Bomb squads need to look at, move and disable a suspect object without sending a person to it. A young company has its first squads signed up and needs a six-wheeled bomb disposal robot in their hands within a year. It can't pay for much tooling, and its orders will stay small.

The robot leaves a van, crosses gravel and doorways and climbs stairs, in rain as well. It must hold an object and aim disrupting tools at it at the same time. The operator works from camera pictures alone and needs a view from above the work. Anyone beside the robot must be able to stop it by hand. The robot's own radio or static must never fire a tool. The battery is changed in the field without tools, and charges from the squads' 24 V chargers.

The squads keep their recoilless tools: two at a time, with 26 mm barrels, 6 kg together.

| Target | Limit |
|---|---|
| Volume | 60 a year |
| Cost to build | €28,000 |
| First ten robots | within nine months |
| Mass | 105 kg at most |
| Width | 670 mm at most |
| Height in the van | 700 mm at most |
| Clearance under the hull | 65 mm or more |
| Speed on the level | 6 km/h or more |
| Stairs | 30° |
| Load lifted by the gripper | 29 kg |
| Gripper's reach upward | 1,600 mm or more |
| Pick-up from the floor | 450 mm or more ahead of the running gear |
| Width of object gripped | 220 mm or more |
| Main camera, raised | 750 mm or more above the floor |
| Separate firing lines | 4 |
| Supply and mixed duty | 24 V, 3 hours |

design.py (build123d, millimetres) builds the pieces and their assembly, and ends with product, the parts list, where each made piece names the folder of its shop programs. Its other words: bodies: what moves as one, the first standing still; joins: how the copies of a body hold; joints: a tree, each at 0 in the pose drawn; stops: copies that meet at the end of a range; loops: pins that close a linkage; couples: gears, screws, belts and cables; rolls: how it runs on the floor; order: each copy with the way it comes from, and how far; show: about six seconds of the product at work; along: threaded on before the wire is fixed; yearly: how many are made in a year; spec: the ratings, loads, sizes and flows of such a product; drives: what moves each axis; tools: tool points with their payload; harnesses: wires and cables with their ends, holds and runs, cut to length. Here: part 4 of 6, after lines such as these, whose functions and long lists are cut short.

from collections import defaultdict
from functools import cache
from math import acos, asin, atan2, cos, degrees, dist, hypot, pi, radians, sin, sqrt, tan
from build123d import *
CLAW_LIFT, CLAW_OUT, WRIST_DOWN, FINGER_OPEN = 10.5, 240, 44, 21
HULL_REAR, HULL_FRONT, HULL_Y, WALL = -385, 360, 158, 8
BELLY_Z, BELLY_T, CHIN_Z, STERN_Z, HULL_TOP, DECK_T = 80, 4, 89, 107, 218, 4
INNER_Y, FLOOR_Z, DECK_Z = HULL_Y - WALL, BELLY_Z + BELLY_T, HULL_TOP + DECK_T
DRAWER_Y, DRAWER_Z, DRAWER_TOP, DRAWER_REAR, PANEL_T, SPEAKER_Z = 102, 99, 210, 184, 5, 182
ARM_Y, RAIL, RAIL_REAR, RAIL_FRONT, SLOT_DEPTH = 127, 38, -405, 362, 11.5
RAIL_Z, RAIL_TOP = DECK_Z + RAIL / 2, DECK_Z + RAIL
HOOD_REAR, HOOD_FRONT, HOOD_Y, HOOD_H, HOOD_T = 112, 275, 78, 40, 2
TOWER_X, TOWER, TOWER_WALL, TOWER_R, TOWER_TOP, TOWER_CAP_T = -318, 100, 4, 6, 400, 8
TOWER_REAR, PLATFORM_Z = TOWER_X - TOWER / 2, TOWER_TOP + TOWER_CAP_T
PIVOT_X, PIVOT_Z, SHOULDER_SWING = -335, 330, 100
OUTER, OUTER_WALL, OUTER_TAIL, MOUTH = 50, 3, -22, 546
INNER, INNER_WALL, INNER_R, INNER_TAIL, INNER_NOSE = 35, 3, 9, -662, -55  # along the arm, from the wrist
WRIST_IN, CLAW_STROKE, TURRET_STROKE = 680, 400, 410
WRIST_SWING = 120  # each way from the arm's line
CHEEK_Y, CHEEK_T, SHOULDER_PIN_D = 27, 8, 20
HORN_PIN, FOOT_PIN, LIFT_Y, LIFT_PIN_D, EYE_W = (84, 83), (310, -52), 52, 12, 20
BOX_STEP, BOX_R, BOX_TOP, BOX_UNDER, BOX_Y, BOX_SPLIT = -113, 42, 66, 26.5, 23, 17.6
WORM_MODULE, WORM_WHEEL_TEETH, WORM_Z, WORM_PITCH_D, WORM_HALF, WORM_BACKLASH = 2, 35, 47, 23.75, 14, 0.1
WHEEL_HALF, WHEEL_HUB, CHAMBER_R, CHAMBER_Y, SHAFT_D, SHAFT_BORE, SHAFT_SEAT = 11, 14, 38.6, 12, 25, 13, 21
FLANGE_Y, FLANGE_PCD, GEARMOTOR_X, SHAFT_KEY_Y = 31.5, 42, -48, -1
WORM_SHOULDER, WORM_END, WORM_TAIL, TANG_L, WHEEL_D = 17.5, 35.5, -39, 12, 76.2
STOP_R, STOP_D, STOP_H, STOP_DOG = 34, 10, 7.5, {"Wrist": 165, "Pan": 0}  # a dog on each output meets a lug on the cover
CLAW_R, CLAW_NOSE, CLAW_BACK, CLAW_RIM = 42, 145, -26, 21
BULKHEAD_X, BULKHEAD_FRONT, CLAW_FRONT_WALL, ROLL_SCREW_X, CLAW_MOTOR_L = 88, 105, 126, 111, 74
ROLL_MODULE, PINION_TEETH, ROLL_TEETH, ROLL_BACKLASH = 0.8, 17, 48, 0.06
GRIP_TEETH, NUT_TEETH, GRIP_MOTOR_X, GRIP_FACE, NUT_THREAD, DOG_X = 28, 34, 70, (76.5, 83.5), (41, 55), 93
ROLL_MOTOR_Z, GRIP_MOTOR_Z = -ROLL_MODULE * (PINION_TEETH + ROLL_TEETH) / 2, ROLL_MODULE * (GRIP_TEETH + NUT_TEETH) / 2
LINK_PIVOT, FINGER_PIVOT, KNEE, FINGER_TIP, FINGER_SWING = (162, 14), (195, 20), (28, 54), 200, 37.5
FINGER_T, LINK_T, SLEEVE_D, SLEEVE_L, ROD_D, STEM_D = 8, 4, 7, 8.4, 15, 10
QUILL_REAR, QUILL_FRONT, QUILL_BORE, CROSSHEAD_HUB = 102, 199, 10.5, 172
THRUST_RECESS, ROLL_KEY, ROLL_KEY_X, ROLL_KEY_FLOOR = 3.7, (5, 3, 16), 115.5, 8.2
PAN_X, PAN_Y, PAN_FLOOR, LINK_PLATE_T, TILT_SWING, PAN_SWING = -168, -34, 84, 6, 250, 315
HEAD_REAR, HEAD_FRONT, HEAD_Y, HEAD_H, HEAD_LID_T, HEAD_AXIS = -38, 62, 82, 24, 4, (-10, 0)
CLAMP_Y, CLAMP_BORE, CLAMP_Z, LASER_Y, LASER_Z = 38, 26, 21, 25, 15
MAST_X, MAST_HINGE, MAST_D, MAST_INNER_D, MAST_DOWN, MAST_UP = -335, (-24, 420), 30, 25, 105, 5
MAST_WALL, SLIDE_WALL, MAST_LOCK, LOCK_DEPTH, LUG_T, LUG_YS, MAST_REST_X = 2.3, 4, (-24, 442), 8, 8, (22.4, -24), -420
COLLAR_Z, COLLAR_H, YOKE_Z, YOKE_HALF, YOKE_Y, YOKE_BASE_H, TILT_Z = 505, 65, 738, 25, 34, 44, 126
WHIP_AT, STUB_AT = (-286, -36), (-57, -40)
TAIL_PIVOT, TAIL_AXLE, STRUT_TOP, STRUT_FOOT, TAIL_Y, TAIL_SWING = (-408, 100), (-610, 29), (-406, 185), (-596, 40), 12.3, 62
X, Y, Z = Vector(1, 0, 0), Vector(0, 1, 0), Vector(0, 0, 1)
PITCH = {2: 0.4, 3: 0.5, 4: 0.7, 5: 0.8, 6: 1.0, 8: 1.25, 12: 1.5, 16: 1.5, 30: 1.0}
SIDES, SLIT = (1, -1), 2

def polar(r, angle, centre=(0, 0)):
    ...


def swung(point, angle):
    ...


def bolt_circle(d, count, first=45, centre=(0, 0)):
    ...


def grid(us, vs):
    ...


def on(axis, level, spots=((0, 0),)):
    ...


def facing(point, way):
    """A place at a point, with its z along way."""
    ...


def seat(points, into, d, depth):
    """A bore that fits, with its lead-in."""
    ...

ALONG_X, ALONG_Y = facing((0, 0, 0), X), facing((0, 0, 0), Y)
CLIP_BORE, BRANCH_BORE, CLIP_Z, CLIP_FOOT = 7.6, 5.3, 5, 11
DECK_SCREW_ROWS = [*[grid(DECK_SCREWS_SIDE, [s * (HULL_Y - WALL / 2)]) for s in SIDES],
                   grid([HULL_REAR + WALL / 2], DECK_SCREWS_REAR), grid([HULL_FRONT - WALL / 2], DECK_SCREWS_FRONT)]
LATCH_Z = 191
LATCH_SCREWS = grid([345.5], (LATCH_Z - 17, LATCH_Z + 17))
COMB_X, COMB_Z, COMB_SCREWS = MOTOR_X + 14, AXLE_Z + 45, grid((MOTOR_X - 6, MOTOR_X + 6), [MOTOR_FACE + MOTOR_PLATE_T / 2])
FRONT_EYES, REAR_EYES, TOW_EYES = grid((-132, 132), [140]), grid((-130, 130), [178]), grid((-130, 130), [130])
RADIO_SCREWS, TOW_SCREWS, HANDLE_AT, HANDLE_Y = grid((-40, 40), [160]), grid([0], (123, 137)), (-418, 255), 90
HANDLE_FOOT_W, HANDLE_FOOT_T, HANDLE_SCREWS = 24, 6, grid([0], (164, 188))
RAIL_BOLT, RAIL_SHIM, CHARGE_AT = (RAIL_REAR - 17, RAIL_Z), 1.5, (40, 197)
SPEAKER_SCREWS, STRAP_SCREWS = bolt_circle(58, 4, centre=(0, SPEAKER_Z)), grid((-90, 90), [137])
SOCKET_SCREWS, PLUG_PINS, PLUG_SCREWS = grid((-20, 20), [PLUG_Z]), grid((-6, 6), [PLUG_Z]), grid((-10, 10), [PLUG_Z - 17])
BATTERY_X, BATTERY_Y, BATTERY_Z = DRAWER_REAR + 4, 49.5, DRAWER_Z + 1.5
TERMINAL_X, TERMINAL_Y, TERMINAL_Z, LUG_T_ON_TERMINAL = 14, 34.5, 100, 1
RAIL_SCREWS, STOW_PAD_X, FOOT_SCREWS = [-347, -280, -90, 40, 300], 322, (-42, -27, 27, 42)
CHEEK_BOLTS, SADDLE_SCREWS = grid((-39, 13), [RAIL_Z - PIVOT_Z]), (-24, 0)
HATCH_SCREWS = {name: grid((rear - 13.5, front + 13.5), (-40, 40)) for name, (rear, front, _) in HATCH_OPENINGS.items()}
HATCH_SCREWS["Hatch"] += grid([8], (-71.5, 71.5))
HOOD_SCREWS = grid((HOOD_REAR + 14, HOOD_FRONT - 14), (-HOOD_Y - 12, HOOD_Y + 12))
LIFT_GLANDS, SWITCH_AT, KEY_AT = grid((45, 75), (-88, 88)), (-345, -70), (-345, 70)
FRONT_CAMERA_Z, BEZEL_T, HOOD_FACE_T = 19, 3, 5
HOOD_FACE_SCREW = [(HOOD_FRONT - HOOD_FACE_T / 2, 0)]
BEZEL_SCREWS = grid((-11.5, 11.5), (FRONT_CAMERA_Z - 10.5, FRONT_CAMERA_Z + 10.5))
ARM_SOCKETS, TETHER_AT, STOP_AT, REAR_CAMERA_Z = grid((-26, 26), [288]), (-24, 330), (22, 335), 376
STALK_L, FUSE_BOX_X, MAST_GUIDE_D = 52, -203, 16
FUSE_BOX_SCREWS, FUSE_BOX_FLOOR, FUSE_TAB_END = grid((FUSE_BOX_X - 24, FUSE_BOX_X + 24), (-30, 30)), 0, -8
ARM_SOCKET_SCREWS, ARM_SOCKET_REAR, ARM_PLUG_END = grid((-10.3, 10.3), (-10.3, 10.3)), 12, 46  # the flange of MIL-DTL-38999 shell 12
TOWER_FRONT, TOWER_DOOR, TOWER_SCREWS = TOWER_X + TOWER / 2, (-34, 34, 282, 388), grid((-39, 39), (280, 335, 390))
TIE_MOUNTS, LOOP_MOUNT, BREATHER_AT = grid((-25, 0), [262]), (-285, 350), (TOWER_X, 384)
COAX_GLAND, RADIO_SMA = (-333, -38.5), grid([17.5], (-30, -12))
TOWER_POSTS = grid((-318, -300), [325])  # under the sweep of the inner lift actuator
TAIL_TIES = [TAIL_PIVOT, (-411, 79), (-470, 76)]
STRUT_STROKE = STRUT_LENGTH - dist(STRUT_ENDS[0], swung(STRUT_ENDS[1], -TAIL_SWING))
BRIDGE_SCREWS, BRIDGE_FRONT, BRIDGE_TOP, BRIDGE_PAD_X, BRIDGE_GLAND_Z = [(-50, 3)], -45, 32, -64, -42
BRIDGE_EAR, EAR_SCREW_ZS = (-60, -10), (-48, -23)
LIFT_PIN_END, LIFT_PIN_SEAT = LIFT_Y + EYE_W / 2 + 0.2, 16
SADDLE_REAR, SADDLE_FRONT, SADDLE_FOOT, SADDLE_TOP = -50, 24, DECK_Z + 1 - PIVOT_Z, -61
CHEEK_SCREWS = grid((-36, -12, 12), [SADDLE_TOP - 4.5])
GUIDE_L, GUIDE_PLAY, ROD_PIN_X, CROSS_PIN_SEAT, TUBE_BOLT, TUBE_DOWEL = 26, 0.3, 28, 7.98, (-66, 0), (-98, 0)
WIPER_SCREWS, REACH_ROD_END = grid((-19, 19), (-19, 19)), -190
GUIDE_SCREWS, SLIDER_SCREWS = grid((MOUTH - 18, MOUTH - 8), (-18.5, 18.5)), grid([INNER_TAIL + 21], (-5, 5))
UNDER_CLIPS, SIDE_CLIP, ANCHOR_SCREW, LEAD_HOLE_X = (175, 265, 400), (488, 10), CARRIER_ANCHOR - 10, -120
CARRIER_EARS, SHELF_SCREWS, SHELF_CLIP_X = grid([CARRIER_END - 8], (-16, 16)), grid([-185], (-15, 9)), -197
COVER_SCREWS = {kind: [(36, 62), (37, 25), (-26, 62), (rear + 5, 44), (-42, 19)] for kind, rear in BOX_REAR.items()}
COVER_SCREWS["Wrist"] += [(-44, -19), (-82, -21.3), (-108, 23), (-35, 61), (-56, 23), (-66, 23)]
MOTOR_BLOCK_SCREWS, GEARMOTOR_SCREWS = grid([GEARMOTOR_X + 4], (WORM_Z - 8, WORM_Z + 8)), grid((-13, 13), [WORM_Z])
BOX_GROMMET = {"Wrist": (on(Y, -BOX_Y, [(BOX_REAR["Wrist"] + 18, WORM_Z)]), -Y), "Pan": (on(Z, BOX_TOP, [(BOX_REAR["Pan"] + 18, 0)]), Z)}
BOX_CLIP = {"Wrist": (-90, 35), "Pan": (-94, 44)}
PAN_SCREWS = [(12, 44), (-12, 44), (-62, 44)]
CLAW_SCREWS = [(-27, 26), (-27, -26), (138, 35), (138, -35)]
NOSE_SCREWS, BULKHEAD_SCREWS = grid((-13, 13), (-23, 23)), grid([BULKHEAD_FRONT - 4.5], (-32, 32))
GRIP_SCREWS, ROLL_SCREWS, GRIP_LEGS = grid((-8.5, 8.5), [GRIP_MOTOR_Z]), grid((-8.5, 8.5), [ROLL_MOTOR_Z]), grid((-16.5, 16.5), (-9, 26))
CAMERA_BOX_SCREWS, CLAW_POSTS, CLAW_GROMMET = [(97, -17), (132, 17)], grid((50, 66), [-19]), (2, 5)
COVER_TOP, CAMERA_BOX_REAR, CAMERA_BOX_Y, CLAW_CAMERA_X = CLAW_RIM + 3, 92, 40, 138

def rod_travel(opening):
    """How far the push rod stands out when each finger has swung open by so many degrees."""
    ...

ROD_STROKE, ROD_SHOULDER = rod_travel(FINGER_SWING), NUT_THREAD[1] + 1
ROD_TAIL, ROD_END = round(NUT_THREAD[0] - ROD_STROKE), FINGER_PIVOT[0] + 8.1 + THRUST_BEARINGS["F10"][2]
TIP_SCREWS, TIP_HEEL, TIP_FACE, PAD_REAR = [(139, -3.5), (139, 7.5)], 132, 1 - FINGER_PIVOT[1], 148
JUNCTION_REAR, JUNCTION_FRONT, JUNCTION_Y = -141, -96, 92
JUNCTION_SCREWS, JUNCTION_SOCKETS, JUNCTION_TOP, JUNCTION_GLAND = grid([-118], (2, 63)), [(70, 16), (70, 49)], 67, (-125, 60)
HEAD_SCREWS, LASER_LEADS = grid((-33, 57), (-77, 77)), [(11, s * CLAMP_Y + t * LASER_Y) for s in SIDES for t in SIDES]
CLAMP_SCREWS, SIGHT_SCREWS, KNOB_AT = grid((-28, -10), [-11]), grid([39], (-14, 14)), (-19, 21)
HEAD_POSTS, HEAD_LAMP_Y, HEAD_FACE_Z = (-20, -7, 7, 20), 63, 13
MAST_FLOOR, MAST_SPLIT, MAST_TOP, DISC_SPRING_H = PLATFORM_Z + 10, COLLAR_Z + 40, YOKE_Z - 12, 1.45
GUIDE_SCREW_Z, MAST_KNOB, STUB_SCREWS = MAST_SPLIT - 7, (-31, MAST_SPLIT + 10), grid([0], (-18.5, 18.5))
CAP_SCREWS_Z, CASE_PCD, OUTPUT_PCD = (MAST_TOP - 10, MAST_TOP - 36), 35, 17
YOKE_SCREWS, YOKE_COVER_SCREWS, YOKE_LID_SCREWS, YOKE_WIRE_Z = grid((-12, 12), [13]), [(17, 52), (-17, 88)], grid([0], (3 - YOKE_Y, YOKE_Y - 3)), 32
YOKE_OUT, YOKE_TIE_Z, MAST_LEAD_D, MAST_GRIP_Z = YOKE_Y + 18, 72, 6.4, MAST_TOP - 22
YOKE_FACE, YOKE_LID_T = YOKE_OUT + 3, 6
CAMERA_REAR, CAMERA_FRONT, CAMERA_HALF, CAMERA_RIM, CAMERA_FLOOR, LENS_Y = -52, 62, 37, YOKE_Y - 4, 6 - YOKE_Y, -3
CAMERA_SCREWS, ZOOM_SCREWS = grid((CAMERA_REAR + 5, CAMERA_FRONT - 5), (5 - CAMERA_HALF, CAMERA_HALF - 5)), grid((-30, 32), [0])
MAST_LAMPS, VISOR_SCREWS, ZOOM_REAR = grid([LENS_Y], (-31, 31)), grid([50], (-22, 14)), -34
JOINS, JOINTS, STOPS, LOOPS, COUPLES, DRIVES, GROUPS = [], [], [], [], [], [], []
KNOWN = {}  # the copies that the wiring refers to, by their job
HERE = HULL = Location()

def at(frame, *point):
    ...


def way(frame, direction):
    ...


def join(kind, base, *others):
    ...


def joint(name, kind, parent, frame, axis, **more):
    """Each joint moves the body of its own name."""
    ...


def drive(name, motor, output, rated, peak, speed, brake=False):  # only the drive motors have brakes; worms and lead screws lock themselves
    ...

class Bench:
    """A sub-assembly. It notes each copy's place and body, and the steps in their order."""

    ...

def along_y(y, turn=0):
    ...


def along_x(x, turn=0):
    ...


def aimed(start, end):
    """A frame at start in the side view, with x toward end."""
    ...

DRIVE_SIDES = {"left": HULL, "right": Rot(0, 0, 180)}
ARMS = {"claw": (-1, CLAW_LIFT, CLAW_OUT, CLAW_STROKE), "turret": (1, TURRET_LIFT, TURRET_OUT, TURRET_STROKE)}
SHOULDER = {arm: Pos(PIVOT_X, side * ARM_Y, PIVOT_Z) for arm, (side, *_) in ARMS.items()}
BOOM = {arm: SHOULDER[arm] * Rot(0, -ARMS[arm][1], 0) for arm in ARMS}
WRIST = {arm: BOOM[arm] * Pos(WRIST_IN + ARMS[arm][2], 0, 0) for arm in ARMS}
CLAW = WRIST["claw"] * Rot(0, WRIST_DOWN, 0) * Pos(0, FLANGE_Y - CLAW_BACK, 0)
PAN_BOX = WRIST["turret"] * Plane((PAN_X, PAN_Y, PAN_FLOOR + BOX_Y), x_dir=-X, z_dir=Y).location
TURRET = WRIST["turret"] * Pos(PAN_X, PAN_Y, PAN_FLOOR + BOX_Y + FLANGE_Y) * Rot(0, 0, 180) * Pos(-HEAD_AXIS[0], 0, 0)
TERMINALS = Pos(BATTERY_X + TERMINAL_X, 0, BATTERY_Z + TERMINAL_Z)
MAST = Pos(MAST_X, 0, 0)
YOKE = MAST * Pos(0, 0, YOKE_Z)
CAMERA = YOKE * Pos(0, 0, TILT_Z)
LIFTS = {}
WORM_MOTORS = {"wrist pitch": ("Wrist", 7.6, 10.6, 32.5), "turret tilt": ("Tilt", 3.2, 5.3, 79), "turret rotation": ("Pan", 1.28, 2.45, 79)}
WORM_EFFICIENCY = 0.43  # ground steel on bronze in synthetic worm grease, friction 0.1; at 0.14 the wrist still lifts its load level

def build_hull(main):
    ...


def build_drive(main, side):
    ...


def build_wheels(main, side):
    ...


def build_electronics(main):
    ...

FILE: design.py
def build_deck(main):
    deck = Bench("deck")
    plate, tower, cap = deck.put("Deck"), deck.put("Tower"), deck.put("Tower cap")
    join("weld", tower, plate, cap, *deck.each("Stop stalk", on(X, TOWER_REAR, [STOP_AT]), -X))
    join("weld", cap, *[deck.put(lug, MAST * Pos(0, y, 0)) for lug, y in zip(("Mast lug", "Friction lug"), LUG_YS)])
    deck.each("Mast rest", on(Z, PLATFORM_Z, [(MAST_REST_X, 0)]), Z)
    join("press", cap, *deck.each("Cable guide", on(Z, PLATFORM_Z, [(MAST_X, 0)]), Z))
    deck.each("Breather", on(Y, -TOWER / 2, [BREATHER_AT]), -Y, 10)
    KNOWN["tie mounts"] = [deck.put("Tie mount", Plane((TOWER_FRONT - TOWER_WALL, *spot), x_dir=Z, z_dir=-X).location, [X * -12, Z * -120]) for spot in TIE_MOUNTS]
    KNOWN["loop mount"] = deck.put("Tie mount", Plane(*on(Y, TOWER / 2 - TOWER_WALL, [LOOP_MOUNT]), x_dir=Z, z_dir=-Y).location, [Y * -30, X * 60])
    join("glue", tower, *KNOWN["tie mounts"], KNOWN["loop mount"])
    for arm, (side, *_) in ARMS.items():
        deck.to("hull", Pos(0, side * ARM_Y, RAIL_Z))
        deck.put("Rail")
        deck.screw("Button", 6, 30, on(Z, -RAIL / 2 - DECK_T, grid(RAIL_SCREWS, [0])), -Z)
        deck.put("Rail cap", side=X)
        deck.screw("Button", 6, 12, on(X, RAIL_FRONT + 4), X)
        deck.put("Rail end", Rot(90 - 90 * side, 0, 0), -X)
        deck.screw("Cap", 8, 25, on(X, RAIL_REAR - 7), -X)
        deck.put("Buffer", Pos(STOW_PAD_X, 0, RAIL / 2))
        deck.screw("Button", 6, 30, on(Z, RAIL / 2 + 5, [(STOW_PAD_X, 0)]), Z)
        foot = Bench(arm + " foot", "hull", SHOULDER[arm] * Pos(FOOT_PIN[0], 0, FOOT_PIN[1]))
        join("press", foot.put("Lift foot"), foot.put("Lift pin", ALONG_Y, Y, 90))
        foot.screw("Set", 5, 6, on(Z, LIFT_PIN_SEAT / 2 + 6), Z)
        deck.fit(foot)
        deck.screw("Button", 8, 35, on(Z, RAIL / 2 + 8, [(PIVOT_X + FOOT_PIN[0] + u, 0) for u in FOOT_SCREWS]), Z)
        deck.to("hull", SHOULDER[arm])
        deck.put("Shoulder saddle")
        deck.screw("Button", 8, 35, on(Z, SADDLE_TOP, grid(SADDLE_SCREWS, [0])), Z)
        bracket = Bench(arm + " shoulder bracket", "hull", SHOULDER[arm])
        bracket.put("Shoulder bridge")
        for s in SIDES:
            bracket.put("Shoulder cheek", Pos(0, s * (CHEEK_Y + CHEEK_T / 2), 0), Y * s)
            bracket.screw("Button", 5, 16, on(Y, s * (CHEEK_Y + CHEEK_T), BRIDGE_SCREWS), Y * s)
            bracket.screw("Button", 4, 20, on(X, BRIDGE_FRONT - 10, grid([s * (CHEEK_Y + CHEEK_T / 2)], EAR_SCREW_ZS)), -X)
        bracket.put("Buffer", Pos(BRIDGE_PAD_X, 0, BRIDGE_TOP))
        bracket.screw("Button", 6, 12, on(Z, BRIDGE_TOP + 5, [(BRIDGE_PAD_X, 0)]), Z)
        KNOWN[arm + " bridge gland"], = bracket.each("Gland M16", on(X, BRIDGE_FRONT - 10, [(0, BRIDGE_GLAND_Z)]), -X)
        deck.fit(bracket)
        deck.screw("Cap", 8, 80, on(Y, side * (CHEEK_Y + CHEEK_T), CHEEK_BOLTS), Y * side)
        deck.each("Lock nut M8", on(Y, -side * (CHEEK_Y + CHEEK_T), CHEEK_BOLTS), Y * -side, 12)
        for s in SIDES:
            deck.screw("Button", 4, 16, on(Y, s * (CHEEK_Y + CHEEK_T), CHEEK_SCREWS), Y * s)
    deck.to("hull", HULL)
    KNOWN["claw socket"], KNOWN["turret socket"] = deck.sockets(TOWER_REAR, ARM_SOCKETS, -X)
    KNOWN["coax gland"], = deck.each("Small gland", on(Z, PLATFORM_Z, [COAX_GLAND]), Z)
    KNOWN["tower posts"] = [deck.each(post, on(Y, TOWER / 2, [spot]), Y, 10)[0] for post, spot in zip(("Red post", "Black post"), TOWER_POSTS)]
    KNOWN["lift glands"] = deck.each("Gland M12", on(Z, DECK_Z, LIFT_GLANDS), Z)
    for piece, spot in (("Tether socket", TETHER_AT), ("Rear camera", (0, REAR_CAMERA_Z))):
        deck.each(piece, on(X, TOWER_REAR, [spot]), -X)
    deck.each("Stop button", on(X, TOWER_REAR - STALK_L, [STOP_AT]), -X)
    deck.each("Power switch", on(Z, DECK_Z, [SWITCH_AT]), Z)
    deck.each("Key switch", on(Z, DECK_Z, [KEY_AT]), Z)
    main.fit(deck)
    for row in DECK_SCREW_ROWS:
        main.screw("Button", 4, 12, on(Z, DECK_Z, row), Z)
    for s in SIDES:
        main.put("Peel shim", facing(*on(Y, s * INNER_Y, [RAIL_BOLT]), Y * -s), -X)
        main.screw("Button", 8, 20, on(Y, s * HULL_Y, [RAIL_BOLT]), Y * s)


def build_worm_box(name, body, frame, kind, angle, **travel):
    """The wheel goes in with its shaft and the cover; the worm is then screwed in through its throat. The box is packed with worm grease."""
    box, rotor = Bench(name + " box", body, frame), name + " worm"
    line, phase = Pos(0, 0, WORM_Z), Rot(0, 0, -90 - WORM_WHEEL_TEETH * (angle + 90))
    KNOWN[box.name] = case = box.put(kind + " box")
    box.unit("Worm bearing", "Worm bearing washer", line * facing((0, 0, 0), -X), rotor, X, 80)
    shaft_rings = [box.bearing(6805, along_y(-SHAFT_SEAT), case, name, Y, 50)]
    motor, (size, *torques, turns) = Bench(name + " motor", body, frame), WORM_MOTORS[name]
    motor.put("Motor block")
    gearmotor, output = motor.unit(size + " motor", size + " motor shaft", line * along_x(GEARMOTOR_X), rotor, -X, turn=phase)
    motor.screw("Flat", 3, 12, on(X, GEARMOTOR_X + 8, GEARMOTOR_SCREWS), X)
    box.fit(motor, [X * -TANG_L, Y * 60])
    box.screw("Flat", 3, 10, on(Y, -BOX_Y, MOTOR_BLOCK_SCREWS), -Y)
    join("press", case, *box.each("Grommet", *BOX_GROMMET[kind]))
    box.clip(name + " clip", on(Y, -BOX_Y, [BOX_CLIP[kind]])[0], -Y, Z if kind == "Wrist" else -X, "Small clip")
    turned, train = along_y(0, angle), Bench(name + " shaft", body, frame)
    shaft, lid = train.put("Output shaft", turned, body=name), Bench(name + " cover", body, frame)
    KNOWN[name + " cover"] = lid.put(kind + " cover")
    shaft_rings.append(lid.bearing(6805, along_y(SHAFT_SEAT - 7), KNOWN[name + " cover"], name, -Y))
    train.fit(lid, -Y)
    train.to(name, frame * turned)
    join("press", shaft, train.put("Key 8x7x25", Pos(SHAFT_D / 2 - 4, 0, SHAFT_KEY_Y), X))
    wheel = train.put("Worm wheel", side=-Z, travel=50)
    box.fit(train, Y, 70)
    join("press", shaft, *shaft_rings)
    KNOWN[name + " shaft"] = box.put("Cable seal", along_y(FLANGE_Y), Y, 15, name)
    join("press", shaft, KNOWN[name + " shaft"])
    box.screw("Cap", 3, 10, on(Y, BOX_Y, COVER_SCREWS[kind]), Y)
    box.put("Shaft spacer", along_y(-SHAFT_SEAT - 4), -Y, body=name)
    box.each("Shaft nut", on(Y, -SHAFT_SEAT - 4), -Y, body=name)
    worm = box.put("Worm", line * ALONG_X * phase, [X * TANG_L, X * 75], body=rotor)
    box.unit("Worm bearing", "Worm bearing washer", line * ALONG_X, rotor, X, 25)
    join("glue", case, box.put("Worm plug", line * ALONG_X, X))  # thread-locking compound keeps the end play as it is set, and the grease in
    if kind == "Wrist":
        KNOWN[name + " shelf"] = box.put("Chain shelf")
        box.screw("Button", 4, 10, on(Z, BOX_TOP + 3, SHELF_SCREWS), Z)
        box.clip(name + " shelf clip", (SHELF_CLIP_X, CLIP_FOOT, BOX_TOP + 3), Z, Y)
    joint(name, "hinge", body, frame, Y, **travel)
    joint(rotor, "hinge", body, frame * line, X)
    COUPLES.append({"follows": rotor, "drive": name, "ratio": -WORM_WHEEL_TEETH, "between": [worm, wheel]})
    drive(name, gearmotor, output, *[round(t * WORM_WHEEL_TEETH * WORM_EFFICIENCY) for t in torques], round(turns * 6 / WORM_WHEEL_TEETH))
    return box


def stop_at_ends(name, *between):
    ends, = [entry["range"] for entry in JOINTS if entry["name"] == name]
    STOPS.extend({"joint": name, "at": end, "between": list(between)} for end in ends)


def build_finger(claw, name, frame, travel):
    pivot, half = (FINGER_PIVOT[0] + travel, FINGER_PIVOT[1]), SLEEVE_L / 2 + LINK_T
    knee = tuple(p + k for p, k in zip(pivot, swung(KNEE, FINGER_OPEN)))
    finger = Bench(name + " finger", name + " finger", frame * Pos(pivot[0], 0, pivot[1]) * Rot(0, -FINGER_OPEN, 0))
    finger.put("Finger")
    KNOWN[finger.name] = tip = finger.put("Finger tip", side=X)
    finger.screw("Button", 4, 20, on(Y, 10, TIP_SCREWS), Y)
    join("glue", tip, finger.put("Grip pad", side=-Z))
    finger.put("Pivot sleeve", ALONG_Y, Y, body="crosshead")
    finger.put("Pivot sleeve", Pos(KNEE[0], 0, KNEE[1]) * ALONG_Y, Y, body=name + " link")
    claw.to("crosshead", frame)
    claw.fit(finger, Z)
    claw.screw("Button", 4, 22, on(Y, half, [pivot]), Y)
    claw.each("Lock nut M4", on(Y, -half, [pivot]), -Y)
    claw.to(name + " link")
    claw.each("Pivot sleeve", on(Y, 0, [LINK_PIVOT]), Y)
    for s in SIDES:
        claw.put("Finger link", aimed(LINK_PIVOT, knee) * Pos(0, s * (half - LINK_T / 2), 0), Y * s)
    claw.screw("Button", 4, 22, on(Y, half, [LINK_PIVOT, knee]), Y)
    claw.each("Lock nut M4", on(Y, -half, [LINK_PIVOT, knee]), -Y)
    joint(finger.name, "hinge", "crosshead", finger.frame, Y)
    joint(name + " link", "hinge", "claw roll", frame * aimed(LINK_PIVOT, knee), Y)
    LOOPS.append({"between": [finger.name, name + " link"], "at": at(frame, knee[0], 0, knee[1]), "axis": way(frame, Y)})


def build_claw_motors():
    motors, low, high = Bench("claw motors", "wrist pitch", CLAW), Pos(0, 0, ROLL_MOTOR_Z), Pos(0, 0, GRIP_MOTOR_Z)
    bulkhead = motors.put("Claw bulkhead")
    motor, shaft = motors.unit("Roll motor", "Roll motor shaft", low * along_x(BULKHEAD_X), "roll pinion", -X, turn=Rot(0, 0, -90))
    motors.screw("Cap", 3, 22, on(X, BULKHEAD_FRONT, ROLL_SCREWS), X)
    motors.bearing(6804, along_x(BULKHEAD_FRONT - 7), bulkhead, "claw roll", X)
    KNOWN["roll pinion"] = motors.put("Roll pinion", low * along_x(0, -90), X, body="roll pinion")
    join("glue", shaft, KNOWN["roll pinion"])  # retaining compound; the flat carries the torque
    joint("roll pinion", "hinge", "wrist pitch", CLAW * low * Pos(BULKHEAD_X, 0, 0), X)
    drive("claw roll", motor, shaft, 9, 10, 40)  # 3.4 and 3.8 N m x 48/17 x 0.95
    motors.thrust_bearing("AXK15", facing((BULKHEAD_X, 0, 0), -X), "grip nut", -X)
    KNOWN["grip nut"] = motors.put("Grip nut", along_x(0, 90), -X, body="grip nut")
    grip, phase = Bench("grip motor", "wrist pitch", CLAW), 90 + 180 / GRIP_TEETH
    grip.put("Grip plate")
    motor, shaft = grip.unit("Grip motor", "Grip motor shaft", high * along_x(GRIP_MOTOR_X), "grip pinion", -X, turn=Rot(0, 0, phase))
    grip.screw("Flat", 3, 10, on(X, GRIP_MOTOR_X + 6, GRIP_SCREWS), X)
    pinion = grip.put("Grip pinion", high * along_x(0, phase), X, body="grip pinion")
    join("glue", shaft, pinion)
    motors.fit(grip, -X, 80)
    motors.screw("Cap", 3, 25, on(X, GRIP_MOTOR_X, GRIP_LEGS), -X)
    joint("grip nut", "hinge", "wrist pitch", CLAW * Pos(GRIP_MOTOR_X + 3, 0, 0), X)
    joint("grip pinion", "hinge", "wrist pitch", CLAW * high * Pos(GRIP_MOTOR_X, 0, 0), X)
    COUPLES.append({"follows": "grip pinion", "drive": "grip nut", "ratio": -NUT_TEETH / GRIP_TEETH, "between": [pinion, KNOWN["grip nut"]]})
    drive("grip", motor, shaft, 1200, 1500, 2.5)  # 0.8 and 1 N m x 34/28, on a thread that passes a quarter; the pads then press with 90 N shut, 190 N half open
    return motors


def build_claw():
    claw = build_worm_box("wrist pitch", "claw telescope", WRIST["claw"], "Wrist", WRIST_DOWN, range=[s * WRIST_SWING - WRIST_DOWN for s in (-1, 1)])
    travel = rod_travel(FINGER_OPEN)
    join("glue", "Wrist box-1", claw.put("Bumper", facing((-128, 9, BOX_TOP), -Z)))
    claw.to("wrist pitch", CLAW)
    housing = claw.put("Claw housing", side=Y)
    stop_at_ends("wrist pitch", housing, KNOWN["wrist pitch cover"])
    claw.screw("Flat", 6, 12, on(Y, -CLAW_RIM, bolt_circle(FLANGE_PCD, 4)), Y)
    claw.fit(build_claw_motors(), [X * -5.5, Y * 60])
    claw.screw("Button", 4, 12, on(Y, CLAW_BACK, BULKHEAD_SCREWS), -Y)
    join("press", KNOWN["roll pinion"], claw.bearing(6700, Pos(0, 0, ROLL_MOTOR_Z) * along_x(CLAW_FRONT_WALL + 1), housing, "roll pinion", X, 25))
    gear = claw.put("Roll gear", ALONG_X, [Z * 4, Y * 50], body="claw roll")
    nose = Bench("roll spindle", "claw roll", CLAW)
    spindle = nose.put("Roll spindle", ALONG_X)
    nose.to("wrist pitch")
    nose.put("Nose plate", side=-X, travel=60)
    ring = nose.bearing(6804, along_x(CLAW_NOSE - 7), housing, "claw roll", -X, 60)
    nose.to("claw roll", CLAW * ALONG_X)
    nose.put("Roll spacer", side=-Z, travel=50)
    join("press", spindle, ring, nose.put("Key 5x3x16", Pos(ROLL_KEY_FLOOR, 0, ROLL_KEY_X), X, 10))
    claw.fit(nose, X, 60)
    claw.screw("Button", 4, 10, on(X, CLAW_NOSE + 3, NOSE_SCREWS), X)
    claw.to("claw roll")
    claw.screw("Set", 4, 4, on(Y, ROLL_KEY_FLOOR + ROLL_KEY[1] + 4, [(ROLL_SCREW_X, 0)]), Y)
    claw.to("grip", CLAW * Pos(travel, 0, 0))
    rod = claw.put("Push rod", ALONG_X, X, 170)
    claw.to("crosshead")
    head = Bench("crosshead", "crosshead", claw.frame)
    join("press", head.put("Crosshead"), head.put("Crosshead quill", ALONG_X, -X))
    claw.fit(head, X, 120)
    claw.thrust_bearing("F10", along_x(FINGER_PIVOT[0] + 8), "grip", X)
    claw.to("grip")
    claw.screw("Washer", 6, 12, on(X, ROD_END), X)
    joint("crosshead", "hinge", "grip", claw.frame * Pos(QUILL_FRONT + 2, 0, 0), X)
    claw.to("wrist pitch", CLAW)
    claw.each("Dog screw", on(Y, CLAW_RIM, [(DOG_X, 0)]), Y)
    joint("claw roll", "hinge", "wrist pitch", CLAW * Pos(CLAW_NOSE - 4, 0, 0), X)
    joint("grip", "slide", "wrist pitch", CLAW * Pos(DOG_X, 0, 0), X, range=[round(0.01 - travel, 2), round(ROD_STROKE - travel, 2)])
    COUPLES.extend([{"follows": "roll pinion", "drive": "claw roll", "ratio": -ROLL_TEETH / PINION_TEETH, "between": [KNOWN["roll pinion"], gear]},
                    {"follows": "grip nut", "drive": "grip", "ratio": -360 / PITCH[8], "between": [KNOWN["grip nut"], rod]}])
    build_finger(claw, "upper", CLAW, travel)
    build_finger(claw, "lower", CLAW * Rot(180, 0, 0), travel)
    return claw


def close_claw(main):
    cover = Bench("claw cover", "wrist pitch", CLAW)
    cover.put("Camera box")
    cover.each("Claw camera", on(X, CLAW_CAMERA_X, [(CAMERA_BOX_Y, 0)]), X, 65)
    lid = cover.put("Claw cover", side=-Y)
    cover.screw("Flat", 3, 8, on(Y, CLAW_RIM, CAMERA_BOX_SCREWS), -Y)
    KNOWN["claw posts"] = [cover.each(post, on(Y, COVER_TOP, [spot]), Y)[0] for post, spot in zip(("Red post", "Black post"), CLAW_POSTS)]
    join("press", lid, *cover.each("Long grommet", on(Y, COVER_TOP + 3, [CLAW_GROMMET]), Y))
    main.to("wrist pitch", CLAW)
    main.fit(cover, Y)
    main.screw("Cap", 3, 10, on(Y, COVER_TOP, CLAW_SCREWS), Y)
    main.screw("Button", 4, 10, on(Y, COVER_TOP, BULKHEAD_SCREWS), Y)


def build_turret_arm():
    boom = build_boom("turret", build_worm_box("turret tilt", "turret telescope", WRIST["turret"], "Wrist", 0, range=[0, TILT_SWING], after={"turret shoulder": 40}))
    pan = build_worm_box("turret rotation", "turret tilt", PAN_BOX, "Pan", 0, range=[45 - PAN_SWING, 45])
    link, face = Bench("turret link", "turret tilt", WRIST["turret"]), FLANGE_Y + LINK_PLATE_T
    link.put("Turret link")
    stop_at_ends("turret tilt", *link.screw("Cap", 6, 8, on(Y, FLANGE_Y, [polar(STOP_R, STOP_DOG["Wrist"])]), -Y), KNOWN["turret tilt cover"])
    junction = Bench("junction box", link.body, link.frame)
    junction.put("Junction box")
    KNOWN["junction sockets"] = junction.sockets(JUNCTION_FRONT, JUNCTION_SOCKETS, X)
    KNOWN["junction gland"], = junction.each("Small gland", on(Z, JUNCTION_TOP, [JUNCTION_GLAND]), Z)
    link.fit(junction, Y)
    link.screw("Flat", 3, 12, on(Y, FLANGE_Y, JUNCTION_SCREWS), -Y)
    pan.to("turret tilt", WRIST["turret"])
    pan.fit(link, -Z)
    pan.screw("Button", 5, 12, on(Z, PAN_FLOOR - LINK_PLATE_T, [(PAN_X - x, PAN_Y + z) for x, z in PAN_SCREWS]), -Z)
    pan.to("turret rotation", TURRET)
    shell = Bench("turret head", pan.body, TURRET)
    head = shell.put("Turret head")
    stop_at_ends("turret rotation", *shell.screw("Cap", 6, 8, on(Z, 0, [polar(STOP_R, STOP_DOG["Pan"], HEAD_AXIS)]), -Z), KNOWN["turret rotation cover"])
    pan.fit(shell)
    pan.screw("Flat", 6, 12, on(Z, 4.5, bolt_circle(FLANGE_PCD, 4, centre=HEAD_AXIS)), Z)
    KNOWN["turret cameras"] = pan.each("Flush camera", on(X, HEAD_FRONT, grid((-CLAMP_Y, CLAMP_Y), [HEAD_FACE_Z])), X)
    KNOWN["turret lamps"] = pan.each("Lamp", on(X, HEAD_FRONT, grid((-HEAD_LAMP_Y, HEAD_LAMP_Y), [HEAD_FACE_Z])), X)
    join("glue", head, *KNOWN["turret lamps"])
    KNOWN["turret posts"] = [pan.each("Red post" if abs(y) < 10 else "Black post", on(X, HEAD_FRONT, [(y, HEAD_FACE_Z)]), X)[0] for y in HEAD_POSTS]
    top = Bench("turret top", "turret rotation", TURRET)
    join("press", top.put("Turret lid"), *top.each("Grommet", on(Z, HEAD_H + HEAD_LID_T, LASER_LEADS), Z))
    KNOWN["lasers"] = []
    for s in (-1, 1):
        seat_frame = TURRET * Pos(0, s * CLAMP_Y, HEAD_H + HEAD_LID_T)
        top.to(top.body, seat_frame if s > 0 else seat_frame * Pos(2 * KNOB_AT[0], 0, 0) * Rot(0, 0, 180))
        top.put("Tool clamp")
        top.screw("Button", 4, 10, on(Z, -HEAD_LID_T, CLAMP_SCREWS), -Z)
        top.each("Clamp knob", on(Z, 34, [KNOB_AT]), Z)
        sight = Bench(f"{'left' if s > 0 else 'right'} sight", top.body, seat_frame)
        sight.put("Sight mount")
        KNOWN["lasers"] += sight.each("Laser", on(X, 0, grid((-LASER_Y, LASER_Y), [LASER_Z])), X, 35)
        for t in SIDES:
            sight.screw("Set", 4, 4, on(Y, t * (LASER_Y + 12.45), [(39, LASER_Z)]), Y * t)
        top.to(top.body, seat_frame)
        top.fit(sight)
        top.screw("Button", 4, 10, on(Z, -HEAD_LID_T, SIGHT_SCREWS), -Z)
    pan.fit(top)
    pan.screw("Button", 4, 12, on(Z, HEAD_H + HEAD_LID_T, HEAD_SCREWS), Z)
    boom.to("turret tilt")
    boom.fit(pan, Y, 8)
    boom.screw("Flat", 6, 12, on(Y, face, bolt_circle(FLANGE_PCD, 4)), Y)
    for socket, point in zip(KNOWN["junction sockets"], on(X, JUNCTION_FRONT, JUNCTION_SOCKETS)):
        boom.plug(socket, point, X)
    return boom


def build_boom(arm, box):
    (side, _, out, stroke), shoulder, telescope = ARMS[arm], arm + " shoulder", arm + " telescope"
    boom, half = Bench(arm + " arm", shoulder, BOOM[arm]), OUTER / 2
    tube, boss, horn = boom.put("Outer tube"), boom.put("Pivot boss", ALONG_Y, Y, 60), boom.put("Horn")
    join("weld", tube, boss, horn, *[boom.put("Chin plate", Pos(0, s * (half - OUTER_WALL - 1.5), 0), -Z) for s in SIDES])
    join("press", boss, *[boom.each("Shoulder bush", on(Y, 0), Y * s)[0] for s in SIDES])
    join("press", horn, boom.put("Lift pin", Pos(HORN_PIN[0], 0, HORN_PIN[1]) * ALONG_Y, Y, 90))
    boom.screw("Set", 5, 6, on(Z, HORN_PIN[1] + LIFT_PIN_SEAT / 2 + 6, [(HORN_PIN[0], 0)]), Z)
    inner = Bench(arm + " inner tube", telescope, WRIST[arm])
    slide = inner.put("Inner tube")
    inner.put("Tail slider", side=-X)
    for s in SIDES:
        inner.screw("Flat", 3, 8, on(Y, s * (half - OUTER_WALL - GUIDE_PLAY / 2), SLIDER_SCREWS), Y * s)
    case, rod = inner.unit("Reach actuator", "Reach rod", HERE, shoulder, X, 900, Pos(-WRIST_IN - out, 0, 0))
    boom.fit(inner, X, 540)
    join("press", tube, boom.put("Cross pin", Pos(ROD_PIN_X, 0, 0) * along_y(-half), Y, 55))
    boom.put("Mouth guide", side=X, travel=out + 140)
    for s in SIDES:
        boom.screw("Button", 3, 10, on(Y, s * half, GUIDE_SCREWS), Y * s)
    boom.put("Mouth wiper", side=X, travel=out + 140)
    boom.screw("Button", 3, 8, on(X, MOUTH + 5, WIPER_SCREWS), X)
    KNOWN[arm + " anchor"] = boom.put("Chain anchor")
    boom.screw("Flat", 3, 6, on(Z, half + 3, [(ANCHOR_SCREW, 0)]), Z)
    for k, x in enumerate(UNDER_CLIPS):
        boom.clip(f"{arm} clip {k}", (x, 0, -half), -Z, Y * -side)
    boom.clip(arm + " side clip", (SIDE_CLIP[0], side * half, SIDE_CLIP[1]), Y * side, -Z)
    boom.to(telescope, WRIST[arm])
    join("press", slide, *boom.each("Grommet", on(Y, -INNER / 2, [(LEAD_HOLE_X, 0)]), -Y))
    boom.fit(box, X, 90)
    boom.screw("Button", 8, 60, on(Y, BOX_Y, [TUBE_BOLT]), Y)
    boom.each("Lock nut M8", on(Y, -BOX_Y, [TUBE_BOLT]), -Y)
    for s in SIDES:
        boom.screw("Button", 8, 8, on(Y, s * BOX_Y, [TUBE_DOWEL]), Y * s)  # their tips stand in the tube's wall
    bracket = boom.put("Chain bracket", travel=16)
    for x, y in CARRIER_EARS:
        boom.screw("Button", 3, 5, on(Z, BOX_TOP + 4.5, [(x, y)]), Z, Y * 8 * y)
    KNOWN[arm + " chain tail"] = tail = boom.put("Chain tail", travel=16)
    join("snap", bracket, tail)
    join("snap", tail, boom.put(arm.capitalize() + " cable chain", travel=16))  # one chain of hinged links, drawn in two stretches
    joint(telescope, "slide", shoulder, BOOM[arm] * Pos(MOUTH, 0, 0), X, range=[-out, stroke - out])
    drive(telescope, case, rod, 1500, 2000, 7)  # fully out, at a friction of 0.25, the guides rub with 970 N under 29 kg hanging, and 1480 N with the claw level
    return boom

def fit_arm(main, arm, boom, **interlock):
    (side, lift, *_), shoulder = ARMS[arm], arm + " shoulder"
    main.to("hull", SHOULDER[arm])
    main.fit(boom, Z, 150)
    pivot, = main.each("Shoulder pin", on(Y, 0), Y * side, 75)
    join("glue", pivot, *main.screw("Washer", 8, 16, on(Y, -side * (CHEEK_Y + CHEEK_T)), Y * -side))  # only nipped up, with thread-locking compound
    joint(shoulder, "hinge", "hull", SHOULDER[arm], -Y, range=[-lift, SHOULDER_SWING - lift], **interlock)
    main.to("hull", HULL)
    main.plug(KNOWN[arm + " socket"], *on(X, TOWER_REAR, [ARM_SOCKETS[side > 0]]), -X)
    pin = swung(HORN_PIN, lift)
    length = hypot(pin[0] - FOOT_PIN[0], pin[1] - FOOT_PIN[1])
    for s, which in ((side, "outer"), (-side, "inner")):
        name = f"{arm} {which} actuator"
        main.to(name, SHOULDER[arm] * Pos(0, s * LIFT_Y, 0) * aimed(FOOT_PIN, pin) * Rot(180, 0, 0))
        fixed = [main.copy(piece) for piece in ("Lift motor", "Lift tube", "Lift wiper")]
        moving = [main.copy(piece, Pos(length, 0, 0), name + " rod") for piece in ("Lift rod", "Lift eye")]
        main.step(fixed + moving, Y * -s, EYE_W + 1)
        joint(name, "hinge", "hull", main.frame, Y)
        joint(name + " rod", "slide", name, main.frame * Pos(200, 0, 0), X, range=[round(260 - length, 1), round(425 - length, 1)])
        LOOPS.append({"between": [name + " rod", shoulder], "at": at(main.frame, length, 0, 0), "axis": way(HULL, Y)})
        LIFTS[name] = (fixed[0], main.frame)
        for body, spot, then in (("hull", FOOT_PIN, X * 450), (shoulder, pin, Z * 200)):
            main.to(body, SHOULDER[arm])
            main.screw("Washer", 6, 12, on(Y, s * LIFT_PIN_END, [spot]), Y * s, then)
    drive(shoulder, fixed[0], moving[0], 600, 700, 4)  # two actuators of 3 kN, on a lever of 114 mm level, 104 at 45 degrees and 38 at 100


def build_camera_head():
    head = Bench("camera head", "camera pan", YOKE)
    head.put("Yoke base")
    case, hub = head.unit("Flat motor", "Flat motor hub", Pos(0, 0, 3), "mast height", Z, 60)
    head.screw("Flat", 3, 8, on(Z, 0, bolt_circle(CASE_PCD, 3, 90)), -Z)
    stator, rotor = head.unit("Slip ring", "Slip ring rotor", Pos(0, 0, 15), "mast height", Z)
    join("glue", case, stator)
    join("glue", hub, rotor)
    drive("camera pan", case, hub, 0.8, 1.5, 60)
    head.to("mast height", MAST)
    head.put("Mast cap", side=-Z)
    head.screw("Cap", 3, 8, on(Z, YOKE_Z - 7, bolt_circle(OUTPUT_PCD, 3, 0)), -Z)
    right = Bench("camera on its cheek", "camera pan", YOKE)
    right.put("Yoke cheek", Rot(0, 0, 180))
    right.to("camera pan", CAMERA)
    case, hub = right.unit("Flat motor", "Flat motor hub", facing((0, -YOKE_Y - 3, 0), -Y), "camera tilt", -Y)
    right.screw("Flat", 3, 8, on(Y, -YOKE_Y, bolt_circle(CASE_PCD, 3, 90)), Y)
    drive("camera tilt", case, hub, 0.8, 1.5, 60)
    right.to("camera tilt")
    housing = right.put("Camera housing", side=Y)
    right.screw("Flat", 3, 8, on(Y, CAMERA_FLOOR, bolt_circle(OUTPUT_PCD, 3, 0)), Y)
    right.put("Zoom camera", side=Y, travel=60)
    right.screw("Flat", 3, 8, on(Y, 2 - YOKE_Y, ZOOM_SCREWS), -Y)
    KNOWN["mast lamps"] = right.each("Lamp", on(X, CAMERA_FRONT, MAST_LAMPS), X)
    join("glue", housing, *right.each("Window", on(X, CAMERA_FRONT, [(LENS_Y, 0)]), X), *KNOWN["mast lamps"])
    right.put("Camera visor")
    right.screw("Button", 3, 5, on(Z, CAMERA_HALF + 1.5, VISOR_SCREWS), Z)
    right.put("Camera lid", side=Y)
    right.screw("Flat", 3, 8, on(Y, CAMERA_RIM + 3, CAMERA_SCREWS), Y)
    left = Bench("left yoke cheek", "camera pan", YOKE)
    wall = left.put("Yoke cheek")
    join("press", wall, left.put("Tilt trunnion", Pos(0, 0, TILT_Z) * ALONG_Y, -Y))
    KNOWN["yoke tie mount"] = left.put("Tie mount", Plane((0, YOKE_Y + 3, YOKE_TIE_Z), x_dir=Z, z_dir=Y).location, Y)
    join("glue", wall, KNOWN["yoke tie mount"])
    for cheek, turn in ((right, 180), (left, 0)):
        head.to("camera pan", YOKE * Rot(0, 0, turn))
        head.fit(cheek, Y, 100)
        head.screw("Button", 4, 8, on(Y, YOKE_Y + 3, YOKE_SCREWS), Y)
        join("press", cheek.steps[0]["put"][0], *head.each("Long grommet", on(Y, YOKE_Y + 3, [(0, YOKE_WIRE_Z)]), Y))
    for turn in (180, 0):
        head.to("camera pan", YOKE * Rot(0, 0, turn))
        head.put("Yoke cover", side=Y)
        head.screw("Button", 3, 8, on(Y, YOKE_FACE, YOKE_COVER_SCREWS), Y)
    head.put("Yoke lid", side=X, travel=60)
    head.screw("Button", 3, 10, on(Z, YOKE_BASE_H + YOKE_LID_T, YOKE_LID_SCREWS), Z)
    return head


def build_mast(main):
    mast = Bench("mast", "mast fold", MAST)
    foot = mast.put("Mast foot")
    post = mast.put("Mast tube")
    join("glue", foot, post)  # retaining compound
    clamp = Bench("mast collar", "mast fold", MAST)
    collar = clamp.put("Mast collar")
    clamp.put("Antenna arm", side=-Z)
    clamp.screw("Cap", 3, 10, on(Z, COLLAR_Z - 4, STUB_SCREWS), -Z)
    clamp.each("Stub antenna", on(Z, COLLAR_Z, [STUB_AT]), Z)
    clamp.each("Star knob", on(Y, 10, [MAST_KNOB]), Y)
    mast.fit(clamp)
    tube = mast.put("Mast slide", travel=80, body="mast height")
    guide, = mast.screw("Cap", 4, 12, on(X, 22, [(0, GUIDE_SCREW_Z)]), X)
    mast.to("mast height")
    join("press", tube, mast.put("Cable grip"))
    mast.fit(build_camera_head())
    mast.screw("Button", 4, 8, on(X, 16.5, grid([0], CAP_SCREWS_Z)), X)
    main.to("hull", MAST)
    main.fit(mast)
    main.put("Friction washer", facing(*on(Y, -18, [MAST_HINGE]), -Y), -X, 50)
    main.screw("Cap", 8, 60, on(Y, 18, [MAST_HINGE]), Y)
    main.each("Disc spring", on(Y, LUG_YS[1] - LUG_T / 2, [MAST_HINGE]), -Y, 16)
    main.each("Lock nut M8", on(Y, LUG_YS[1] - LUG_T / 2 - DISC_SPRING_H, [MAST_HINGE]), -Y, 16)
    knob, = main.each("Lock knob", on(Y, 18 - LOCK_DEPTH + 20, [MAST_LOCK]), Y, 17, "mast lock", Z * 60)
    undone, off = (360 * round(length / PITCH[8]) for length in (LOCK_DEPTH + 1, LOCK_DEPTH + LUG_T + 2))
    joint("mast lock", "screw", "hull", MAST * Pos(MAST_LOCK[0], LUG_YS[0], MAST_LOCK[1]), Y, pitch=PITCH[8], range=[0, off], comes_out=True)
    joint("mast fold", "hinge", "hull", MAST * Pos(MAST_HINGE[0], 0, MAST_HINGE[1]), -Y, range=[0, 90], after={"mast lock": undone}, holds_by=[knob, foot])
    joint("mast height", "slide", "mast fold", MAST * Pos(0, 0, MAST_SPLIT), Z, range=[-MAST_DOWN, MAST_UP], holds_by=[collar, tube])
    joint("camera pan", "hinge", "mast height", YOKE, Z)
    joint("camera tilt", "hinge", "camera pan", CAMERA, Y, range=[-90, 90])
    STOPS.extend([{"joint": "mast fold", "at": 0, "between": [foot, "Tower cap-1"]}, {"joint": "mast fold", "at": 90, "between": [post, "Mast rest-1"]},
                  *[{"joint": "mast height", "at": end, "between": [tube, guide]} for end in (-MAST_DOWN, MAST_UP)]])
    main.to("hull", HULL)
    main.each("Whip antenna", on(Z, PLATFORM_Z, [WHIP_AT]), Z)


def build_rear(main):
    handle, foot_y = Bench("rear handle"), HANDLE_Y - HANDLE_FOOT_W / 2
    handle.put("Handle", Pos(HANDLE_AT[0], 0, HANDLE_AT[1]) * ALONG_Y)
    for s, name in zip(SIDES, DRIVE_SIDES):
        bracket = Bench(name + " handle bracket")
        join("weld", bracket.put("Handle bracket", Pos(0, s * (HANDLE_Y + 4), 0)), bracket.put("Handle foot", Pos(0, s * foot_y, 0), Y * -s))
        handle.fit(bracket, Y * s)
        handle.screw("Button", 8, 20, on(Y, s * (HANDLE_Y + 8), [HANDLE_AT]), Y * s)
    main.to("hull", HULL)
    main.fit(handle, -X, 60)
    main.screw("Button", 6, 12, on(X, HULL_REAR - HANDLE_FOOT_T, [(s * foot_y, z) for s in SIDES for _, z in HANDLE_SCREWS]), -X)
    main.each("Eye bolt", on(X, HULL_REAR - 15, TOW_EYES), -X)
    strut = aimed(STRUT_FOOT, STRUT_TOP)
    main.to("strut barrel")
    barrel, rod = main.unit("Strut barrel", "Strut rod", strut, "strut rod", -X)
    main.to("hull")
    main.screw("Cap", 6, 35, on(Y, 12, [STRUT_TOP]), Y)
    main.each("Lock nut M6", on(Y, -12, [STRUT_TOP]), -Y)
    main.to("anti-flip bar")
    main.each("Tail tie", on(Y, 0, TAIL_TIES), Y)
    main.each("Strut pin", on(Y, 0, [STRUT_FOOT]), Y)
    for s in SIDES:
        main.put("Tail plate", Pos(0, s * (TAIL_Y + 2.5), 0), Y * s)
        main.screw("Button", 5, 12, on(Y, s * (TAIL_Y + 5), TAIL_TIES), Y * s)
    main.to("tail wheels")
    shaft, = main.each("Tail axle", on(Y, 0, [TAIL_AXLE]), Y, 60)
    for s in SIDES:
        join("press", shaft, *main.each("Tail wheel", on(Y, 0, [TAIL_AXLE]), Y * s))
        main.screw("Button", 6, 12, on(Y, 31 * s, [TAIL_AXLE]), Y * s)
    joint("anti-flip bar", "hinge", "hull", Pos(TAIL_PIVOT[0], 0, TAIL_PIVOT[1]), Y, range=[0, TAIL_SWING])  # it gives as the nose rises, and props the robot once the strut is home
    stop_at_ends("anti-flip bar", barrel, rod)
    joint("tail wheels", "hinge", "anti-flip bar", Pos(TAIL_AXLE[0], 0, TAIL_AXLE[1]), Y)
    joint("strut barrel", "hinge", "anti-flip bar", strut, Y)
    joint("strut rod", "slide", "strut barrel", strut * Pos(110, 0, 0), X, range=[-round(STRUT_STROKE, 2), 0])
    LOOPS.append({"between": ["strut rod", "hull"], "at": at(HULL, STRUT_TOP[0], 0, STRUT_TOP[1]), "axis": way(HULL, Y)})


def build_covers(main):
    drawer, face = Bench("battery drawer"), HULL_FRONT + PANEL_T
    panel, tray = drawer.put("Front panel"), drawer.put("Battery tray", side=-X)
    join("weld", tray, panel, drawer.put("Tray back"))
    join("glue", panel, drawer.put("Drawer gasket", side=-X, travel=200))
    drawer.put("Speaker", facing((HULL_FRONT, 0, SPEAKER_Z), X), -X)
    drawer.screw("Button", 4, 10, on(X, face, SPEAKER_SCREWS), X)
    drawer.put("Strap handle", facing((face, 0, STRAP_SCREWS[0][1]), X), X)
    drawer.screw("Button", 5, 10, on(X, face + 5, STRAP_SCREWS), X)
    drawer.put("Drawer socket", side=-X)
    drawer.screw("Flat", 4, 10, on(X, BATTERY_X, SOCKET_SCREWS), X)
    blocks = [drawer.put("Battery", Pos(BATTERY_X, s * BATTERY_Y, BATTERY_Z), Z, 110) for s in SIDES]
    join("glue", tray, *blocks)  # double-sided foam tape
    drawer.to("hull", TERMINALS)
    drawer.put("Pack fuse")
    lugs = on(Z, LUG_T_ON_TERMINAL, grid([0], [s * BATTERY_Y + t * TERMINAL_Y for s in SIDES for t in SIDES]))
    for screw, cap in zip(drawer.screw("Cap", 5, 10, lugs, Z), drawer.each("Terminal cap", lugs, Z)):
        join("press", screw, cap)
    main.to("hull", HULL)
    main.fit(drawer, X, 240)
    for s in SIDES:
        main.put("Latch", facing((0, s * HULL_Y, LATCH_Z), Y * s), Y * s, 20)
        main.screw("Button", 4, 8, on(Y, s * (HULL_Y + 2), LATCH_SCREWS), Y * s)
    hood = Bench("hood", "hull", Pos(0, 0, DECK_Z))
    shell, front = hood.put("Hood"), hood.put("Hood face", side=X)
    join("weld", shell, front, hood.put("Hood back", side=-X))
    hood.screw("Button", 3, 6, on(Z, HOOD_H, HOOD_FACE_SCREW), Z)
    hood.put("Camera bezel", side=X)
    hood.screw("Button", 3, 6, on(X, HOOD_FRONT + BEZEL_T, BEZEL_SCREWS), X)
    KNOWN["front camera"], = hood.each("Flush camera", on(X, HOOD_FRONT + BEZEL_T, [(0, FRONT_CAMERA_Z)]), X)
    KNOWN["front lamps"] = hood.each("Lamp", on(X, HOOD_FRONT, grid((-30, 30), [FRONT_CAMERA_Z])), X)
    join("glue", front, *KNOWN["front lamps"])
    main.to("hull", hood.frame)
    for name, path in (("Hatch", [Z * 5, X * 700]), ("Fuse hatch", [Z * 300])):
        hatch = Bench(name.lower(), "hull", hood.frame)
        join("glue", hatch.put(name), hatch.put(name + " gasket", side=-Z))
        if name == "Fuse hatch":
            hatch.put("Fuse box")
            hatch.screw("Button", 4, 8, on(Z, 7, FUSE_BOX_SCREWS), Z)
        main.fit(hatch, path)
        for spot in HATCH_SCREWS[name]:
            main.screw("Button", 4, 8, on(Z, 4, [spot]), Z)
    main.fit(hood, [Z * 3, X * 300])
    main.screw("Button", 4, 6, on(Z, HOOD_T, HOOD_SCREWS), Z)
    main.to("hull", HULL)
    main.put("Tower cover", side=X)
    main.screw("Button", 4, 6, on(X, TOWER_FRONT + 2, TOWER_SCREWS), X)


LINE = Bench("robot")
build_hull(LINE)
for drive_side in DRIVE_SIDES:
    build_drive(LINE, drive_side)
build_electronics(LINE)
build_deck(LINE)
fit_arm(LINE, "claw", build_boom("claw", build_claw()))
close_claw(LINE)
# by the actuators' sensors, the controller lets the turret arm rise past 50 degrees only with its telescope out, so that the turret clears the mast
fit_arm(LINE, "turret", build_turret_arm(), after={"turret telescope": 220})
build_mast(LINE)
build_rear(LINE)
build_covers(LINE)
for drive_side in DRIVE_SIDES:
    build_wheels(LINE, drive_side)


# ================================================================ wiring
# BAT    24 V, 45 A from the two batteries, in series through the pack's fuse (50 A), on 8 mm2 (65 A) by the drawer's connector to the power board.
#        It is charged in place, at 3 A, by the socket on the rear bulkhead, a 5 A fuse and a diode (Charge). The four branch fuses below stand
#        in the sealed box on the deck (Fuses), and are changed from outside.
# COIL   24 V, 1.2 A: BAT behind a 4 A fuse, the power switch and the stop button, on AWG22. It feeds the three relays and both brakes, and
#        wakes the drive bridges. So the stop button sets the brakes whatever motors and controller do; the controller reads it as RUN.
# VM1, 2 24 V, 22 A: BAT behind a 25 A fuse and a relay for each drive motor's two BTN8982 half bridges, on AWG12 (38 A): harnesses Left motor,
#        and 50 A at most. What it generates with the relay open goes back to the battery by a diode.
# VJ     24 V, 12 A: BAT behind a 15 A fuse and the third relay, to the control board by the Board link. Four DRV8874 bridges (limited to 3 A) run
#        the shoulder actuators (a cable each). Nine DRV8871 run telescope, wrist, roll and grip (Claw feed, Claw arm), telescope, tilt and
#        rotation (Turret feed, Turret arm, Junction), and camera pan and tilt (Mast, Camera head). Each bridge limits its wires' current.
# ARMED  COIL behind the key switch: the coils of four arming relays, which a second controller works. Until its relay pulls, a pair of firing
#        posts is shorted, and cut off at both poles. The main controller then fires it from VJ by a BTS724, a 2 A fuse and 4.7 ohm.
#        Each pair runs twisted, and screened along the arms. It has ferrites, capacitors, bleed resistors and a clamp at the board, and
#        feed-through filters in its posts, which keep the radio's field and static charge off an igniter.
# +12V   3 A, step-down converter on the control board, behind the power switch. It leaves the board only by six electronic fuses (BRANCHES),
#        so a cut cable darkens its own branch alone: claw, turret, mast, hull cameras, radio, and lamps and lasers by a second BTS724.
#        Hall sensors count the turns of telescopes, wrist, tilt and rotation from their stops; each input has a pull-up, divider, filter and clamp.
# +3V3   a second converter: controllers, video switch and driver, microphone, and by 100 ohm each the potentiometers of shoulders and camera tilt.
#        The tether carries biased and clamped RS-485, video, and sound both ways.
ARM_LENGTHS = [180, 322, 91, 135, 220, 84, 398, 276, 21, 130, 195, 78, 150]
LENGTHS = {  # free lengths, in the order of the runs
    "Battery": [235, 250, 32],
    "Pack plus": [77],
    "Pack minus": [77],
    "Left motor": [73, 53, 48],
    "Right motor": [245, 135, 59, 55],
    "Board link": [165, 135],
    "Charge": [130],
    "Fuses": [165] * 5,
    "Switches": [90, 112, 135, 115, 180],
    "Radio": [115, 240],
    "Tower": [115, 235, 190, 135, 95, 24, 24],
    "Video aerial": [215],
    "Data aerial": [235, 130],
    "Front camera": [110, 90, 110, 120, 120],
    "Sound": [65, 125],
    "Speaker": [120, 120],
    "Claw outer actuator": [195, 135],
    "Claw inner actuator": [130, 145],
    "Turret outer actuator": [195, 135],
    "Turret inner actuator": [130, 145],
    "Wrist pitch lead": [68],
    "Turret tilt lead": [68],
    "Claw feed": [115, 295],
    "Claw arm": [*ARM_LENGTHS, 110, 125, 50, 55, 120],
    "Turret feed": [115, 295],
    "Turret arm": [*ARM_LENGTHS, 85],
    "Junction": [55, 80, 155],
    "Turret head": [130, 230, 75, 115, 110, 85, 75, 115, 85, 110, 80, 75, 75, 80],
    "Mast": [120, 495, 16, 535, 43],
    "Camera head": [45, 125, 90, 135, 165, 165],
}
SOCKETS, HARNESSES = defaultdict(dict), []
BRANCHES = {"CLAW": (0.12, 0.25), "TURRET": (0.22, 0.4), "MAST": (0.35, 0.55), "HULL": (0.25, 0.4), "LAMP": (0.67, 0.9), "RADIO": (0.67, 1)}  # amps drawn, and the limit
SIGNAL, ARM_CABLE = (26, "white", 0.02), ("19x0.14 robot cable with screened video cores and screened twisted firing pairs", 7.4)
WIRES = {"GND": (26, "black", 0.6), "LIGHT": (28, "orange", 0.2), "LASER": (28, "green", 0.2),
         "LOGIC": (22, "red", 2.7), "ON": (22, "orange", 1.5), "COIL": (22, "blue", 1.2), "BRAKE": (22, "grey", 0.5), "ARMED": (22, "yellow", 0.05),
         **{branch + "_12V": (26, "red", amps) for branch, (amps, _) in BRANCHES.items()}}


def pair(name, gauge, amps):
    """The two nets of a motor or an output."""
    WIRES.update({name + "_A": (gauge, "red", amps), name + "_B": (gauge, "black", amps)})
    return [name + "_A", name + "_B"]


def camera(name, branch, screen=None):
    """The picture has a return of its own, which meets GND at the board."""
    screen = (screen or name) + "_SCREEN"
    WIRES.update({name + "_VIDEO": (28, "yellow", 0.02), screen: (28, "brown", 0.02)})
    return [branch + "_12V", "GND", name + "_VIDEO", screen]


def counted(name, branch, gauge, amps):
    """A motor with an open-collector Hall sensor."""
    WIRES[name + "_PULSE"] = (28, "white", 0.02)
    return [*pair(name, gauge, amps), branch + "_12V", "GND", name + "_PULSE"]


def net_of(key):
    return "GND" if key.endswith("_SCREEN") else key


class Harness:
    """Each net starts at the next pin of the board's socket or the plug, or at the first end that has it, and goes on from end to end."""

    def __init__(self, name, after, board=None, ref=None, **plug):
        self.words = {"name": name, "after": after, "ends": {}, "holds": {}, "runs": [], "wires": []}
        self.last, self.pins, self.source, self.lengths = {}, None, "board", iter(LENGTHS.get(name, ()))
        if board:
            self.words["ends"]["board"] = {"board": f"{board} board-1", "ref": ref, "keyed": "by label and length", **plug}
            self.pins = SOCKETS[board][ref] = []
        HARNESSES.append(self.words)

    def wire(self, key, start, end, kind=None):
        size, colour, amps = kind or WIRES.get(key, SIGNAL)
        self.words["wires"].append([net_of(key), start, end, f"{size if isinstance(size, str) else f'AWG{size}'} silicone {colour}", amps])

    def end(self, name, copy, by, frame, point, out, nets=(), row=None, spur=False, **more):
        """No net goes on from a spur."""
        self.words["ends"][name] = {"on": copy, "by": by, "at": at(frame, *point), "out": way(frame, out), **({"row": way(frame, row)} if row else {}), **more}
        for pin, key in enumerate(nets, 1):
            if key not in self.last and self.pins is not None:
                self.pins.append(key)
                self.last[key] = f"{self.source}.{len(self.pins)}"
            if key in self.last:
                self.wire(key, self.last[key], f"{name}.{pin}")
            if not spur:
                self.last[key] = f"{name}.{pin}"

    def plug(self, name, socket, frame, seat, out, nets=()):
        """A round plug, by its socket's seat. Without nets it is the source."""
        self.end(name, socket, "push-pull 22", frame, Vector(seat) + out * ARM_PLUG_END, out, nets, drawn=KNOWN[socket], keyed="by its shell's key", fitted_in_place=True)
        if not nets:
            self.source, self.pins = name, []

    def cable(self, kind, d, end):
        """The wires from the source are the cores of one cable as far as this end."""
        wires = self.words["wires"]
        self.words["wires"], cores = [wire for wire in wires if not wire[1].startswith(self.source)], {}
        for net, start, to, size, amps in [wire for wire in wires if wire[1].startswith(self.source)]:
            pin, (far, far_pin) = start.split(".")[1], to.split(".")
            cores[pin] = [net, pin, far_pin if far == end else pin, size.split()[-1] + " 0.25 mm2" * (amps > 1), amps]
            self.words["wires"] += [[net, f"{end}.{pin}", to, size, amps]] * (far != end)
        self.words["cables"] = [{"kind": kind, "d": d, "from": self.source, "to": end, "cores": list(cores.values())}]

    def hold(self, name, copy, frame, point, along, by=None):
        how = {"tie": copy} if by == "tie" else {"by": by, "on": copy} if by else {"by": copy}
        self.words["holds"][name] = {**how, "at": at(frame, *point), "along": way(frame, along)}

    def comb(self, name, y, bundle):
        """A tie on a finger of the rear or the front comb."""
        copy, x = ("Tie comb-1", COMB_X) if name == "rear" else ("Tie comb-2", -COMB_X)
        self.hold(name, copy, HULL, (x, y, COMB_Z + bundle / 2), X, "tie")

    def mount(self, k, bundle):
        """A tie on a mount in the tower."""
        self.hold("mount", KNOWN["tie mounts"][k], HULL, (TOWER_REAR + TOWER - TOWER_WALL - 5 - bundle / 2, *TIE_MOUNTS[k]), Z, "tie")

    def branch(self, frame, point, along):
        self.words["holds"]["branch"] = {"at": at(frame, *point), "along": way(frame, along)}

    def run(self, *via, **how):
        """via: the names of ends and holds, and between them (frame, point, point, ...)."""
        route = []
        for k, item in enumerate(via, 1):
            if isinstance(item, str):
                route += [item, next(self.lengths, 0)] if k < len(via) else [item]
            else:
                route += [at(item[0], *point) for point in item[1:]]
        self.words["runs"].append({"via": route, **how})
